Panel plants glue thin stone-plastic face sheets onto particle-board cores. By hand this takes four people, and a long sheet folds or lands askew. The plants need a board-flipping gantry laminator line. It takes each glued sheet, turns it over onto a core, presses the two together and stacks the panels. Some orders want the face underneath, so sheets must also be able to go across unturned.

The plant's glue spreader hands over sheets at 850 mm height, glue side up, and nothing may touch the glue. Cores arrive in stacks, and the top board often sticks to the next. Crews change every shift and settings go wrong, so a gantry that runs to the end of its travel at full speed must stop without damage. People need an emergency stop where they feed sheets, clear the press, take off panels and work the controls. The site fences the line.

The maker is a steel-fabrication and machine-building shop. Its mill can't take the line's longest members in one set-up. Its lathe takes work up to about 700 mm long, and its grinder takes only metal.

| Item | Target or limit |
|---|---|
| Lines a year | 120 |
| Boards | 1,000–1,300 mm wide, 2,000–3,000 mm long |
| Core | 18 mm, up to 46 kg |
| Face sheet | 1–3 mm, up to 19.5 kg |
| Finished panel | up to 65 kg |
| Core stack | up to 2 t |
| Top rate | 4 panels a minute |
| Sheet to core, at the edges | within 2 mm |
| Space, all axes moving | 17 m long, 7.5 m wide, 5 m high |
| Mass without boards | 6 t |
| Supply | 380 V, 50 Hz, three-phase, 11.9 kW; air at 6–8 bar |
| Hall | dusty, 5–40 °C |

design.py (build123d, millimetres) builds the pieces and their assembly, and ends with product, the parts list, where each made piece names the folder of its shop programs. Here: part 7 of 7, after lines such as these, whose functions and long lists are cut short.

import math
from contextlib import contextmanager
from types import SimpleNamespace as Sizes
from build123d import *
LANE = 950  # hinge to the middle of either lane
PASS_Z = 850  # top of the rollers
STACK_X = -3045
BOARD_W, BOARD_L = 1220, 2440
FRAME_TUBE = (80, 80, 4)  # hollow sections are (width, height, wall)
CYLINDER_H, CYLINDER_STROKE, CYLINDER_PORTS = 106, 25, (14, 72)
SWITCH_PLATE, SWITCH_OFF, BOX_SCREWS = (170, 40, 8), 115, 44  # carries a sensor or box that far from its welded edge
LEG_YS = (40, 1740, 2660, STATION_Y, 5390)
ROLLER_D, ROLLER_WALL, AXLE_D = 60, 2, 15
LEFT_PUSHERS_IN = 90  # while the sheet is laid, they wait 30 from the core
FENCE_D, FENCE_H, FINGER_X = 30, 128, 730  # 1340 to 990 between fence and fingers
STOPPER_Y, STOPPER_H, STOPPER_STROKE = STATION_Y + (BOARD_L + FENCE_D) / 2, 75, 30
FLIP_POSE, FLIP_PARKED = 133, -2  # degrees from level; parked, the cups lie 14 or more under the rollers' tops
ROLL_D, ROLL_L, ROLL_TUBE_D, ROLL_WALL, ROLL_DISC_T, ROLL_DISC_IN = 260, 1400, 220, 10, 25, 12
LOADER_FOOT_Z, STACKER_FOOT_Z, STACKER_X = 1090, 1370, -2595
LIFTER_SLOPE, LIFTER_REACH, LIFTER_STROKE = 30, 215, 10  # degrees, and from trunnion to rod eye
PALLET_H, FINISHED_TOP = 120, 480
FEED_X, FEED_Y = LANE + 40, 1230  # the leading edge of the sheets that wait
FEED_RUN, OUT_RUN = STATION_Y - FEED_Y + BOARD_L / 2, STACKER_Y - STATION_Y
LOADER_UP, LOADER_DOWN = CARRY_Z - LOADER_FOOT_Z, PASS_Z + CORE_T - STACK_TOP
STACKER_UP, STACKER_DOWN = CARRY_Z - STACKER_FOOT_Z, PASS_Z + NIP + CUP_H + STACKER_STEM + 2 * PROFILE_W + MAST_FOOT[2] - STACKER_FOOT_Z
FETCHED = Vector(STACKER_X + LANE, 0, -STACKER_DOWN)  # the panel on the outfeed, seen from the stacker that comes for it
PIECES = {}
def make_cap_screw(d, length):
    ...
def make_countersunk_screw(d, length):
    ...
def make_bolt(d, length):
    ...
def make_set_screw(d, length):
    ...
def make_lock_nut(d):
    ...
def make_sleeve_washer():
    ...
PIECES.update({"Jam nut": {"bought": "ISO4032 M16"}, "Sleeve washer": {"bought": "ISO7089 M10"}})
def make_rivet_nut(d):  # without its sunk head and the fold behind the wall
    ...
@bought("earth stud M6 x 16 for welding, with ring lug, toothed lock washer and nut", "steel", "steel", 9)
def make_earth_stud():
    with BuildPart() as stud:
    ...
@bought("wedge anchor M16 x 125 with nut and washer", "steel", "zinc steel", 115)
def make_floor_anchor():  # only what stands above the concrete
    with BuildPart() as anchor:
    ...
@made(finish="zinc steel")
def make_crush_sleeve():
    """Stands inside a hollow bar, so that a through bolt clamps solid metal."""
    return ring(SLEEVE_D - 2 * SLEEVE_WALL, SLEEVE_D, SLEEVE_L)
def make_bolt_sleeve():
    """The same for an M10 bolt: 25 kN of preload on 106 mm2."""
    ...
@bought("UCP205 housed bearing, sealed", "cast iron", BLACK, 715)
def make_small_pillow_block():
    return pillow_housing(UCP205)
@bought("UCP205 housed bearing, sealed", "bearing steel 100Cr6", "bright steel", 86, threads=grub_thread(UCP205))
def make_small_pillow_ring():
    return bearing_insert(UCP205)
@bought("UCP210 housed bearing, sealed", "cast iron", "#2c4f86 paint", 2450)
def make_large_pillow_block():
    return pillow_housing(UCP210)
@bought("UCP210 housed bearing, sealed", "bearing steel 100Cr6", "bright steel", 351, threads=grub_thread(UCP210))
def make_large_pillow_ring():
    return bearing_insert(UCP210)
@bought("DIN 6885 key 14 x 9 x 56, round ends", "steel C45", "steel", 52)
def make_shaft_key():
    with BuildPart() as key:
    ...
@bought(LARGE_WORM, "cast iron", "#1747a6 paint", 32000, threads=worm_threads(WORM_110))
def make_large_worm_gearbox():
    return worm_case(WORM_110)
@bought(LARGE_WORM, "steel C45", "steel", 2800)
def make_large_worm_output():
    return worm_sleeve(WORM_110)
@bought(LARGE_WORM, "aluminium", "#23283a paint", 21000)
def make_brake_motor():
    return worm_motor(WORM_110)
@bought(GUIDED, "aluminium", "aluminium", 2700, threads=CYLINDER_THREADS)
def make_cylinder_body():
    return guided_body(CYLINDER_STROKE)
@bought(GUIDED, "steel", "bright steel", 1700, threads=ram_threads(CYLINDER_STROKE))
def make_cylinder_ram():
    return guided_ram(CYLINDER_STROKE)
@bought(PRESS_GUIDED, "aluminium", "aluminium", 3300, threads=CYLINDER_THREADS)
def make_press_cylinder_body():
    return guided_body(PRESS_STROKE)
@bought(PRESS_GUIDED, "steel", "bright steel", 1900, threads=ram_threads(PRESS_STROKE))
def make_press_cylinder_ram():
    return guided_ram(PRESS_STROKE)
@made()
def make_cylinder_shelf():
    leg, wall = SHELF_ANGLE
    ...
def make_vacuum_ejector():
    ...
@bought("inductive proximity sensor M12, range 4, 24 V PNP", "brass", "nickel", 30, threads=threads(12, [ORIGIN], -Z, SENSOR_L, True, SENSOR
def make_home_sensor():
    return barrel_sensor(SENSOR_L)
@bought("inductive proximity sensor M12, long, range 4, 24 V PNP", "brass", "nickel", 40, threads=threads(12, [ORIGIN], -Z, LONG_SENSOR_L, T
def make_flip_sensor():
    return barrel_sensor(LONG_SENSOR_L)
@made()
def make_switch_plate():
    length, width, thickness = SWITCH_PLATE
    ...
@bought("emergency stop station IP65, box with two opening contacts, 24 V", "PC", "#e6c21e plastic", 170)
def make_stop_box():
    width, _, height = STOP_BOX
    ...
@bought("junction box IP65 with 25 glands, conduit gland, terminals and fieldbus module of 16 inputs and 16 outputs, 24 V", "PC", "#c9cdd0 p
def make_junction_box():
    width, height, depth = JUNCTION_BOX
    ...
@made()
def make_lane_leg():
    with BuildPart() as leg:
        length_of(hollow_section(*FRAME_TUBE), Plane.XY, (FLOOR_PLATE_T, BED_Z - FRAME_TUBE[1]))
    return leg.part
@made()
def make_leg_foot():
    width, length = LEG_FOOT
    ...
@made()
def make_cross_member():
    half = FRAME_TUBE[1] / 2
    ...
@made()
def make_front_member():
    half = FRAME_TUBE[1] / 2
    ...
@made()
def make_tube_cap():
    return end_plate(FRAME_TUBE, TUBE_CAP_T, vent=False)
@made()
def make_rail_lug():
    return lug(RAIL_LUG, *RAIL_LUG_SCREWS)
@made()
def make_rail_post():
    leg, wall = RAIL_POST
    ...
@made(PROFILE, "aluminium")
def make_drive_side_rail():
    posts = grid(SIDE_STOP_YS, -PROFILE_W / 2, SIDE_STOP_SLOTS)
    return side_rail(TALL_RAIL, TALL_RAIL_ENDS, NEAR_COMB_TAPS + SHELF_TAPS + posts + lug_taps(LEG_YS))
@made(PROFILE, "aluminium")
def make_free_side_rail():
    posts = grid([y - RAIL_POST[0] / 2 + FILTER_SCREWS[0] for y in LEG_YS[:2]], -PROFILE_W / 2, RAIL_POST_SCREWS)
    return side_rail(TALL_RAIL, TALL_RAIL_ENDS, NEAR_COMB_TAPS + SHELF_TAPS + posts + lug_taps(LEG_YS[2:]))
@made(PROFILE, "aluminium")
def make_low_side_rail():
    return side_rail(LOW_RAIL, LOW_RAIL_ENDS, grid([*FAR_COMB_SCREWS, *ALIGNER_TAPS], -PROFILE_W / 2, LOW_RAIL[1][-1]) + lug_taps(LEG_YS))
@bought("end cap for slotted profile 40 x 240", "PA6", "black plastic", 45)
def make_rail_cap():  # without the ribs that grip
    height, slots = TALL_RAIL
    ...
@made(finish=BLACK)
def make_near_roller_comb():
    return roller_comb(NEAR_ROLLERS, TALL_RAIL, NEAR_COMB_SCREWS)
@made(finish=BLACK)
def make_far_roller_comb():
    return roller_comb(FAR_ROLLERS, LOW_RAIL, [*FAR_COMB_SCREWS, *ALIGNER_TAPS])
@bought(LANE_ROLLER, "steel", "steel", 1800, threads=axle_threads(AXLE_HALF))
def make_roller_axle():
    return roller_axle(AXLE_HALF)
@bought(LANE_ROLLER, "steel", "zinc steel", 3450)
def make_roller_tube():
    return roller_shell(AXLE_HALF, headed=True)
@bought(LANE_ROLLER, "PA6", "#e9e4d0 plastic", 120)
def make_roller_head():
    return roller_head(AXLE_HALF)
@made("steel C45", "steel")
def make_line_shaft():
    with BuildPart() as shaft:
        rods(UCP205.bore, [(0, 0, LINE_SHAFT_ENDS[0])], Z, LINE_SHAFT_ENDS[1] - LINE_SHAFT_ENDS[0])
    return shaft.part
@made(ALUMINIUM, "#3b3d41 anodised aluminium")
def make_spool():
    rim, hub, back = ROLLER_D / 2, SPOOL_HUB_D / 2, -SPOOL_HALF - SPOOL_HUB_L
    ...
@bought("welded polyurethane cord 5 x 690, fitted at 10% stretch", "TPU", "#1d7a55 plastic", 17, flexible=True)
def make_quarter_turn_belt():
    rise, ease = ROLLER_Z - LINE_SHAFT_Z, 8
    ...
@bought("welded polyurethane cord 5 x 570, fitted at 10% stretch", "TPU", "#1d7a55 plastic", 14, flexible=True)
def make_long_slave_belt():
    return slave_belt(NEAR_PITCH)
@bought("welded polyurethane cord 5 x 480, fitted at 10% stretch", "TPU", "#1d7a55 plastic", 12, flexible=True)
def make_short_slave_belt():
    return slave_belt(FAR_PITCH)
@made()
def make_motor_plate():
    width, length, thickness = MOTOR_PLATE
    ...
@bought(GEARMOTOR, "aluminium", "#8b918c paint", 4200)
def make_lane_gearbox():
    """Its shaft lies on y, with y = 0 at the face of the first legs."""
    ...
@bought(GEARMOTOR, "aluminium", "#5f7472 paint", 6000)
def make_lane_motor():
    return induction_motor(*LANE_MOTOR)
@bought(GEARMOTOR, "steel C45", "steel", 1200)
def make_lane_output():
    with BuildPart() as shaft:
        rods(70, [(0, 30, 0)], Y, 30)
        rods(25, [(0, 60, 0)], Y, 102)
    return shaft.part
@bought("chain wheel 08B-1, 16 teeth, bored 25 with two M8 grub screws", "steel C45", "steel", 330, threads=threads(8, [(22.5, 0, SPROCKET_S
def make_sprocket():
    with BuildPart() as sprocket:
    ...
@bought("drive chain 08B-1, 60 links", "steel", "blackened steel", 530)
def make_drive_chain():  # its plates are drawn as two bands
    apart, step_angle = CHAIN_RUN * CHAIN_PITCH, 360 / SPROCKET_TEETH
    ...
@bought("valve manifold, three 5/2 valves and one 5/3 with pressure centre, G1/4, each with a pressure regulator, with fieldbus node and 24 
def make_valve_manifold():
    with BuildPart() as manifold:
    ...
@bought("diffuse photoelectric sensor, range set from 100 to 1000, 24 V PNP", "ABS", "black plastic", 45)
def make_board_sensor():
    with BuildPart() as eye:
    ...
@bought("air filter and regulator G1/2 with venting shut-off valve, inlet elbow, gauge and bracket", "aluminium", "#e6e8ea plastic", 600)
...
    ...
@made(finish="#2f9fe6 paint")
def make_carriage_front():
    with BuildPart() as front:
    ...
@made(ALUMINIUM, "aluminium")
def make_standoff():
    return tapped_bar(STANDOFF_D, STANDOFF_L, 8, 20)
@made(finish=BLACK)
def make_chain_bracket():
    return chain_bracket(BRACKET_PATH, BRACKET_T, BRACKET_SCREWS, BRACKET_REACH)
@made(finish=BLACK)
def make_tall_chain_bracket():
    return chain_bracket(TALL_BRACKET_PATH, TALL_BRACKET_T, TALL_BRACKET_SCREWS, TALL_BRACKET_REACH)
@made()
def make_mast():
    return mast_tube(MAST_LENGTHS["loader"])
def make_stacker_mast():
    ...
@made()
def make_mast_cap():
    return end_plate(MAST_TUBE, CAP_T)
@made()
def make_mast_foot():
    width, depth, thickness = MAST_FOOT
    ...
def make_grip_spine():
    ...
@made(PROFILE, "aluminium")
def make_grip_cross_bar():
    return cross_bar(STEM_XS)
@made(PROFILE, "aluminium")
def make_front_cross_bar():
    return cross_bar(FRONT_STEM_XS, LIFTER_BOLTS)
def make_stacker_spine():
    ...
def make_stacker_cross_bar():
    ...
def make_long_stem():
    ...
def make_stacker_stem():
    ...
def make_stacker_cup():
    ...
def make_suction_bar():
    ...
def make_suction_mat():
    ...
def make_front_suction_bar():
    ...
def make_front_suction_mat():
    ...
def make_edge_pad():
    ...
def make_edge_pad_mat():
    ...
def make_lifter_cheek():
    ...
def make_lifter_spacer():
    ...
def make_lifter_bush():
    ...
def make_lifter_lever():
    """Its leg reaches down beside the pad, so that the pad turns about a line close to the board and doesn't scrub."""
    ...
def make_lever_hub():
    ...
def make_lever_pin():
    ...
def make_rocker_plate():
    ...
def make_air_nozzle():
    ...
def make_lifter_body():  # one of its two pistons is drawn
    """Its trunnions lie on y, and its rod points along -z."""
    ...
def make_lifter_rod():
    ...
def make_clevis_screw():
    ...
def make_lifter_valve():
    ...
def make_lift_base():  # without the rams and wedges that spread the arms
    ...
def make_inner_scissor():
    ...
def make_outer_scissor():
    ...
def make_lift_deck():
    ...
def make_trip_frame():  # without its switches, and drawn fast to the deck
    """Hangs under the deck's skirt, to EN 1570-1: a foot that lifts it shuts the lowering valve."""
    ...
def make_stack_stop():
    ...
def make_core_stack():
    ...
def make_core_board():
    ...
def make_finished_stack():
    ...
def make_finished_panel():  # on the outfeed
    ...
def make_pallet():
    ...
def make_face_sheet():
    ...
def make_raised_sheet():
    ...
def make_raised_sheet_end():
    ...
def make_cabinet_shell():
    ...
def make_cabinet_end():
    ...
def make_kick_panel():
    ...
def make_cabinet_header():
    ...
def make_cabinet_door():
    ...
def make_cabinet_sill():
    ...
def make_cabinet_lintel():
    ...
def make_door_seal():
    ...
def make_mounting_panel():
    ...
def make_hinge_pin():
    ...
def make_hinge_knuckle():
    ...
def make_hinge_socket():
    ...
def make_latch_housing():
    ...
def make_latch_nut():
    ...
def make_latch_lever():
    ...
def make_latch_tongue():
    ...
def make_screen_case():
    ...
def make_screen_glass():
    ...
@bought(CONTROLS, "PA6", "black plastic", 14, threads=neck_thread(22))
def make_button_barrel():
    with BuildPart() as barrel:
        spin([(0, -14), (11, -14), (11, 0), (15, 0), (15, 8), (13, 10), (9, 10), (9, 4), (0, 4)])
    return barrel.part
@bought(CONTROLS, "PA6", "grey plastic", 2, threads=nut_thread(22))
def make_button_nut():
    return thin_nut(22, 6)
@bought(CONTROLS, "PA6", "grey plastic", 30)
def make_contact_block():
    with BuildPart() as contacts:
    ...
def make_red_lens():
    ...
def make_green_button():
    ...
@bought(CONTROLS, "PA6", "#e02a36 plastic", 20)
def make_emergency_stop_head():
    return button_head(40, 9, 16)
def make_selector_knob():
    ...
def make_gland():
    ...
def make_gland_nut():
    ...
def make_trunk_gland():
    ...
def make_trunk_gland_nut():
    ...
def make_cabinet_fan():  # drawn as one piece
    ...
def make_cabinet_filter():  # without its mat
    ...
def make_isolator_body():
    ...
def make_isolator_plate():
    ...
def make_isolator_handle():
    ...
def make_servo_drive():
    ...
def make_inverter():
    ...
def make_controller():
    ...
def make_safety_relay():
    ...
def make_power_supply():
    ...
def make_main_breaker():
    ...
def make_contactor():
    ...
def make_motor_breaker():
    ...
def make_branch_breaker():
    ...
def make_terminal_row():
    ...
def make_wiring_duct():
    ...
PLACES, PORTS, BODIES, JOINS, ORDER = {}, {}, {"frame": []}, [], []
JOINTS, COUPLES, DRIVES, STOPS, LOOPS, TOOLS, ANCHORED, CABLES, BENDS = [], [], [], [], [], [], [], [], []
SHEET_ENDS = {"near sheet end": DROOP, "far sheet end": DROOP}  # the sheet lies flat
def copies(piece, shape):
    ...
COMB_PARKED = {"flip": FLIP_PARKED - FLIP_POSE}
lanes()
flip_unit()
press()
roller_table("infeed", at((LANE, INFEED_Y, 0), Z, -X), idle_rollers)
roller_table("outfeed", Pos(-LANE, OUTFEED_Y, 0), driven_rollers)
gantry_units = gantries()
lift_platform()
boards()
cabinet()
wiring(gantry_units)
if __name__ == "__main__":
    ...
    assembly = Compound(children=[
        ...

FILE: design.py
        *copies("Bolt sleeve", make_bolt_sleeve()),  # Bolt sleeve
        *copies("Grip spine", make_grip_spine()),  # Grip spine
        *copies("Vacuum ejector", make_vacuum_ejector()),  # Vacuum ejector
        *copies("Sleeve washer", make_sleeve_washer()),  # Sleeve washer
        *copies("Front suction bar", make_front_suction_bar()),  # Front suction bar
        *copies("Front suction mat", make_front_suction_mat()),  # Front suction mat
        *copies("Long stem", make_long_stem()),  # Long stem
        *copies("Suction bar", make_suction_bar()),  # Suction bar
        *copies("Suction mat", make_suction_mat()),  # Suction mat
        *copies("Lifter cheek", make_lifter_cheek()),  # Lifter cheek
        *copies("Lifter bush", make_lifter_bush()),  # Lifter bush
        *copies("Lifter lever", make_lifter_lever()),  # Lifter lever
        *copies("Lever hub", make_lever_hub()),  # Lever hub
        *copies("Rocker plate", make_rocker_plate()),  # Rocker plate
        *copies("Lever pin", make_lever_pin()),  # Lever pin
        *copies("Edge pad", make_edge_pad()),  # Edge pad
        *copies("Edge pad mat", make_edge_pad_mat()),  # Edge pad mat
        *copies("Air nozzle", make_air_nozzle()),  # Air nozzle
        *copies("Lifter body", make_lifter_body()),  # Lifter body
        *copies("Lifter rod", make_lifter_rod()),  # Lifter rod
        *copies("Clevis screw", make_clevis_screw()),  # Clevis screw
        *copies("Lifter spacer", make_lifter_spacer()),  # Lifter spacer
        *copies("Lifter valve", make_lifter_valve()),  # Lifter valve
        *copies("Chain tray", make_chain_tray()),  # Chain tray
        *copies("Stacker beam", make_stacker_beam()),  # Stacker beam
        *copies("Stacker rack strip", make_stacker_rack_strip()),  # Stacker rack strip
        *copies("Stacker end strip", make_stacker_end_strip()),  # Stacker end strip
        *copies("Stacker rail strip", make_stacker_rail_strip()),  # Stacker rail strip
        *copies("Stacker rail", make_stacker_rail()),  # Stacker rail
        *copies("Stacker rack", make_stacker_rack()),  # Stacker rack
        *copies("Stacker mast", make_stacker_mast()),  # Stacker mast
        *copies("Mast rack strip", make_mast_rack_strip()),  # Mast rack strip
        *copies("Stacker cross bar", make_stacker_cross_bar()),  # Stacker cross bar
        *copies("Stacker spine", make_stacker_spine()),  # Stacker spine
        *copies("Stacker stem", make_stacker_stem()),  # Stacker stem
        *copies("Stacker cup", make_stacker_cup()),  # Stacker cup
        *copies("Lift base", make_lift_base()),  # Lift base
        *copies("Inner scissor", make_inner_scissor()),  # Inner scissor
        *copies("Outer scissor", make_outer_scissor()),  # Outer scissor
        *copies("Lift deck", make_lift_deck()),  # Lift deck
        *copies("Trip frame", make_trip_frame()),  # Trip frame
        *copies("Stack stop", make_stack_stop()),  # Stack stop
        *copies("Core stack", make_core_stack()),  # Core stack
        *copies("Pallet", make_pallet()),  # Pallet
        *copies("Finished stack", make_finished_stack()),  # Finished stack
        *copies("Finished panel", make_finished_panel()),  # Finished panel
        *copies("Core board", make_core_board()),  # Core board
        *copies("Face sheet", make_face_sheet()),  # Face sheet
        *copies("Raised sheet", make_raised_sheet()),  # Raised sheet
        *copies("Raised sheet end", make_raised_sheet_end()),  # Raised sheet end
        *copies("Cabinet end", make_cabinet_end()),  # Cabinet end
        *copies("Cabinet shell", make_cabinet_shell()),  # Cabinet shell
        *copies("Cabinet sill", make_cabinet_sill()),  # Cabinet sill
        *copies("Cabinet lintel", make_cabinet_lintel()),  # Cabinet lintel
        *copies("Kick panel", make_kick_panel()),  # Kick panel
        *copies("Cabinet header", make_cabinet_header()),  # Cabinet header
        *copies("Hinge knuckle", make_hinge_knuckle()),  # Hinge knuckle
        *copies("Tray post", make_tray_post()),  # Tray post
        *copies("Gland", make_gland()),  # Gland
        *copies("Gland nut", make_gland_nut()),  # Gland nut
        *copies("Trunk gland", make_trunk_gland()),  # Trunk gland
        *copies("Trunk gland nut", make_trunk_gland_nut()),  # Trunk gland nut
        *copies("Cabinet filter", make_cabinet_filter()),  # Cabinet filter
        *copies("Cabinet fan", make_cabinet_fan()),  # Cabinet fan
        *copies("Mounting panel", make_mounting_panel()),  # Mounting panel
        *copies("Servo drive", make_servo_drive()),  # Servo drive
        *copies("Inverter", make_inverter()),  # Inverter
        *copies("Controller", make_controller()),  # Controller
        *copies("Safety relay", make_safety_relay()),  # Safety relay
        *copies("Power supply", make_power_supply()),  # Power supply
        *copies("Main breaker", make_main_breaker()),  # Main breaker
        *copies("Contactor", make_contactor()),  # Contactor
        *copies("Motor breaker", make_motor_breaker()),  # Motor breaker
        *copies("Branch breaker", make_branch_breaker()),  # Branch breaker
        *copies("Terminal row", make_terminal_row()),  # Terminal row
        *copies("Wiring duct", make_wiring_duct()),  # Wiring duct
        *copies("Isolator body", make_isolator_body()),  # Isolator body
        *copies("Isolator plate", make_isolator_plate()),  # Isolator plate
        *copies("Isolator handle", make_isolator_handle()),  # Isolator handle
        *copies("Cabinet door", make_cabinet_door()),  # Cabinet door
        *copies("Hinge socket", make_hinge_socket()),  # Hinge socket
        *copies("Screen case", make_screen_case()),  # Screen case
        *copies("Screen glass", make_screen_glass()),  # Screen glass
        *copies("Red lens", make_red_lens()),  # Red lens
        *copies("Green button", make_green_button()),  # Green button
        *copies("Selector knob", make_selector_knob()),  # Selector knob
        *copies("Door seal", make_door_seal()),  # Door seal
        *copies("Latch housing", make_latch_housing()),  # Latch housing
        *copies("Latch lever", make_latch_lever()),  # Latch lever
        *copies("Latch nut", make_latch_nut()),  # Latch nut
        *copies("Latch tongue", make_latch_tongue()),  # Latch tongue
        *copies("Hinge pin", make_hinge_pin()),  # Hinge pin
        *copies("Bolt M8x30", make_bolt(8, 30)),  # Bolt M8x30
        *copies("Bolt M10x40", make_bolt(10, 40)),  # Bolt M10x40
        *copies("Bolt M10x70", make_bolt(10, 70)),  # Bolt M10x70
        *copies("Bolt M10x80", make_bolt(10, 80)),  # Bolt M10x80
        *copies("Bolt M10x110", make_bolt(10, 110)),  # Bolt M10x110
        *copies("Bolt M10x180", make_bolt(10, 180)),  # Bolt M10x180
        *copies("Bolt M10x190", make_bolt(10, 190)),  # Bolt M10x190
        *copies("Bolt M12x35", make_bolt(12, 35)),  # Bolt M12x35
        *copies("Bolt M14x35", make_bolt(14, 35)),  # Bolt M14x35
        *copies("Bolt M16x35", make_bolt(16, 35)),  # Bolt M16x35
        *copies("Bolt M16x40", make_bolt(16, 40)),  # Bolt M16x40
        *copies("Bolt M16x80", make_bolt(16, 80)),  # Bolt M16x80
        *copies("Cap screw M4x6", make_cap_screw(4, 6)),  # Cap screw M4x6
        *copies("Cap screw M4x8", make_cap_screw(4, 8)),  # Cap screw M4x8
        *copies("Cap screw M4x10", make_cap_screw(4, 10)),  # Cap screw M4x10
        *copies("Cap screw M4x16", make_cap_screw(4, 16)),  # Cap screw M4x16
        *copies("Cap screw M4x30", make_cap_screw(4, 30)),  # Cap screw M4x30
        *copies("Cap screw M4x50", make_cap_screw(4, 50)),  # Cap screw M4x50
        *copies("Cap screw M5x10", make_cap_screw(5, 10)),  # Cap screw M5x10
        *copies("Cap screw M5x16", make_cap_screw(5, 16)),  # Cap screw M5x16
        *copies("Cap screw M5x30", make_cap_screw(5, 30)),  # Cap screw M5x30
        *copies("Cap screw M5x45", make_cap_screw(5, 45)),  # Cap screw M5x45
        *copies("Cap screw M6x16", make_cap_screw(6, 16)),  # Cap screw M6x16
        *copies("Cap screw M6x22", make_cap_screw(6, 22)),  # Cap screw M6x22
        *copies("Cap screw M6x25", make_cap_screw(6, 25)),  # Cap screw M6x25
        *copies("Cap screw M6x50", make_cap_screw(6, 50)),  # Cap screw M6x50
        *copies("Cap screw M6x90", make_cap_screw(6, 90)),  # Cap screw M6x90
        *copies("Cap screw M8x12", make_cap_screw(8, 12)),  # Cap screw M8x12
        *copies("Cap screw M8x16", make_cap_screw(8, 16)),  # Cap screw M8x16
        *copies("Cap screw M8x20", make_cap_screw(8, 20)),  # Cap screw M8x20
        *copies("Cap screw M8x25", make_cap_screw(8, 25)),  # Cap screw M8x25
        *copies("Cap screw M8x30", make_cap_screw(8, 30)),  # Cap screw M8x30
        *copies("Cap screw M8x35", make_cap_screw(8, 35)),  # Cap screw M8x35
        *copies("Cap screw M8x110", make_cap_screw(8, 110)),  # Cap screw M8x110
        *copies("Cap screw M10x20", make_cap_screw(10, 20)),  # Cap screw M10x20
        *copies("Cap screw M10x25", make_cap_screw(10, 25)),  # Cap screw M10x25
        *copies("Cap screw M10x30", make_cap_screw(10, 30)),  # Cap screw M10x30
        *copies("Cap screw M10x35", make_cap_screw(10, 35)),  # Cap screw M10x35
        *copies("Cap screw M12x55", make_cap_screw(12, 55)),  # Cap screw M12x55
        *copies("Countersunk screw M4x8", make_countersunk_screw(4, 8)),  # Countersunk screw M4x8
        *copies("Countersunk screw M5x30", make_countersunk_screw(5, 30)),  # Countersunk screw M5x30
        *copies("Countersunk screw M6x20", make_countersunk_screw(6, 20)),  # Countersunk screw M6x20
        *copies("Lock nut M8", make_lock_nut(8)),  # Lock nut M8
        *copies("Lock nut M10", make_lock_nut(10)),  # Lock nut M10
        *copies("Lock nut M12", make_lock_nut(12)),  # Lock nut M12
        *copies("Rivet nut M5", make_rivet_nut(5)),  # Rivet nut M5
        *copies("Rivet nut M10", make_rivet_nut(10)),  # Rivet nut M10
        *copies("Set screw M6x6", make_set_screw(6, 6)),  # Set screw M6x6
        *copies("Set screw M6x8", make_set_screw(6, 8)),  # Set screw M6x8
        *copies("Set screw M6x10", make_set_screw(6, 10)),  # Set screw M6x10
        *copies("Set screw M8x10", make_set_screw(8, 10)),  # Set screw M8x10
        *copies("Set screw M8x16", make_set_screw(8, 16)),  # Set screw M8x16
        *copies("Set screw M10x10", make_set_screw(10, 10)),  # Set screw M10x10
    ])

    SQUARED, SET_OFF = FINGER_X - BOARD_W / 2, 20
    MOVED_UP = LEG_YS[2] - FRAME_TUBE[0] / 2 - SWITCH_OFF - FEED_Y  # to the right lane's crossing sensor

    def rolled(run, d):
        return math.degrees(2 * run / d)

    def pushers(left, right):
        return {f"{lane} lane {end} pusher": stroke for lane, stroke in (("left", left - LEFT_PUSHERS_IN), ("right", right)) for end in ("near", "far")}

    product = {
        "name": "Board flipping gantry laminator line",
        "yearly": 120,  # ten sets a month

        "pieces": PIECES,
        "bodies": BODIES,
        "joins": JOINS,
        "joints": JOINTS,
        "stops": STOPS,
        "loops": LOOPS,
        "couples": COUPLES,
        "bends": BENDS,
        "drives": DRIVES,
        "tools": TOOLS,
        # 380 V 50 Hz three-phase with earth, 26 A: mains cable, lockable main switch on the left wall, main breaker 40 A, two contactors in series, then
        #   breaker 16 A and servo drives 1 to 4 (5.4 A, 14 A peak): loader travel and lift, stacker travel and lift; power with brake, and encoder, through the trunks and cable chains
        #   breaker 16 A and inverters 1 to 5 (5.1 A, 9 A peak, each set to its motor): left lane, cross belts, right lane, flip, press roll; one conduit each, the last two with their brake
        #   breaker 6 A and the third contactor: the lift table's pump, in a conduit of its own
        # 24 V 20 A from the power supply behind a breaker of 6 A: PLC, touch panel, buttons, fan, safety relay, servo brakes, and through the terminal row
        #   the lowering valve, both valve manifolds, the gantries' sensors, ejectors and edge lifter's valve, and the junction box, which feeds the line's sensors, six ejectors and the motor roller (7.5 A peak)
        # PLC, 29 of 40 inputs: 4 end-of-travel, 2 touch-down and 4 vacuum switches of the gantries, 9 drives ready, flip encoder 2, door controls 3, safety relay, lift table's limit and trip frame, glue spreader 2
        #   35 of 40 outputs: servo drives 12, inverters 10, gantry ejectors 8, edge lifter's valve, pump, lowering valve, lamp, glue spreader. All 36 terminals are taken. On its fieldbus:
        #   the manifolds, 18 and 13 of 24 inputs each: the reed switches of their cylinders, and the side aligner's sensor
        #   the junction box, 14 of 16 inputs: 6 board sensors with the stack's, flip sensor, 6 vacuum switches, motor roller; 13 of 16 outputs: comb ejectors 12, motor roller
        # The comb swings only when the right lane's fingers have come in to 1560 from the hinge, and the loader is clear.
        # The right lane starts on the next sheet as the comb passes upright, and holds it at the crossing sensor until the comb is parked.
        # Sheets come glue side up from the plant's glue spreader, a machine of its own ahead of the infeed.
        # Earth runs from the terminal row's bar to a stud on the shell, the door, each lane, the flip stand, the press and the long portal, and in its cable to each motor.
        # Any of eight emergency stops (door, both press hoods, both ends of infeed and outfeed, the long portal's last post) opens both channels of the safety relay. At once it cuts the 24 V of lowering valve, manifolds and
        #   motor roller, and the drives ramp down; after 0.5 s it drops the contactors. All brakes close, the deck stands, the press opens, and check valves keep the vacuum.
        #   It closes again only on the door's reset selector, and only if both contactors have dropped. The trip frame's switches lie in the lowering valve's lead.
        # Nip, comb and gantries are open: the fence round the line is the site's, and its gate switch goes into the same two channels.
        # Air of 6 to 8 bar: shut-off valve and regulator, then manifolds, ejectors and edge lifter. Tees are left out, and each branch is drawn from its source
        "cables": CABLES,
        "order": ORDER,
        "stands": False,
        "mounted": ANCHORED,
        "show": [
            # the comb lays the sheet on the core, the loader peels the next core off the stack and lifts it, and the stacker fetches the last panel
            {"move": {**SHEET_ENDS, "edge lifter": LIFTER_STROKE}, "seconds": 0.3},
            {"move": {"flip": 180 - FLIP_POSE, "sheet.turn": FLIP_POSE - 180, "loader lift": LOADER_UP, "stacker travel": -FETCHED.X, "stacker lift": STACKER_DOWN, "last panel": FETCHED.length}, "seconds": 1},
            # the comb lets go and parks under the right lane's rollers, the pushers open, the table brings up the next board, and the next sheet comes up to the crossing sensor
            {"move": {**COMB_PARKED, **pushers(0, 0), "edge lifter": 0, "lift table": 0.45, "stacker lift": STACKER_UP, "right lane stop": STOPPER_STROKE,
                      "next sheet": MOVED_UP, "right lane": rolled(MOVED_UP, ROLLER_D)}, "seconds": 1.4},
            # the panel runs out through the press and the next sheet runs in over the parked comb, while both gantries travel
            {"move": {"core": OUT_RUN, "sheet.slide": OUT_RUN, "left lane": rolled(OUT_RUN, ROLLER_D), "outfeed": rolled(OUT_RUN, ROLLER_D), "press roll": rolled(OUT_RUN, ROLL_D),
                      "next sheet": FEED_RUN, "right lane": rolled(FEED_RUN, ROLLER_D), "loader travel": -LANE - STACK_X - SET_OFF, "stacker travel": STACK_X - STACKER_X}, "seconds": 2.2},
            # the core is set down clear of the fence, and the panel on its stack
            {"move": {"loader lift": LOADER_DOWN, "stacker lift": STACKER_DOWN + FINISHED_TOP - PASS_Z}, "seconds": 0.6},
            # core and sheet are squared
            {"move": {"loader travel": -LANE - STACK_X, "left lane stop": STOPPER_STROKE, **pushers(SQUARED, SQUARED + LANE - FEED_X)}, "seconds": 0.4},
            # the pushers open, and the cross belts rise and run, for boards that go over unturned
            {"move": {**pushers(0, 0), "belt lift": CYLINDER_STROKE, "cross belts": 360}, "seconds": 0.6},
        ],
        "spec": {"grams": 5000000, "volts": 380, "watts": 11900},
    }
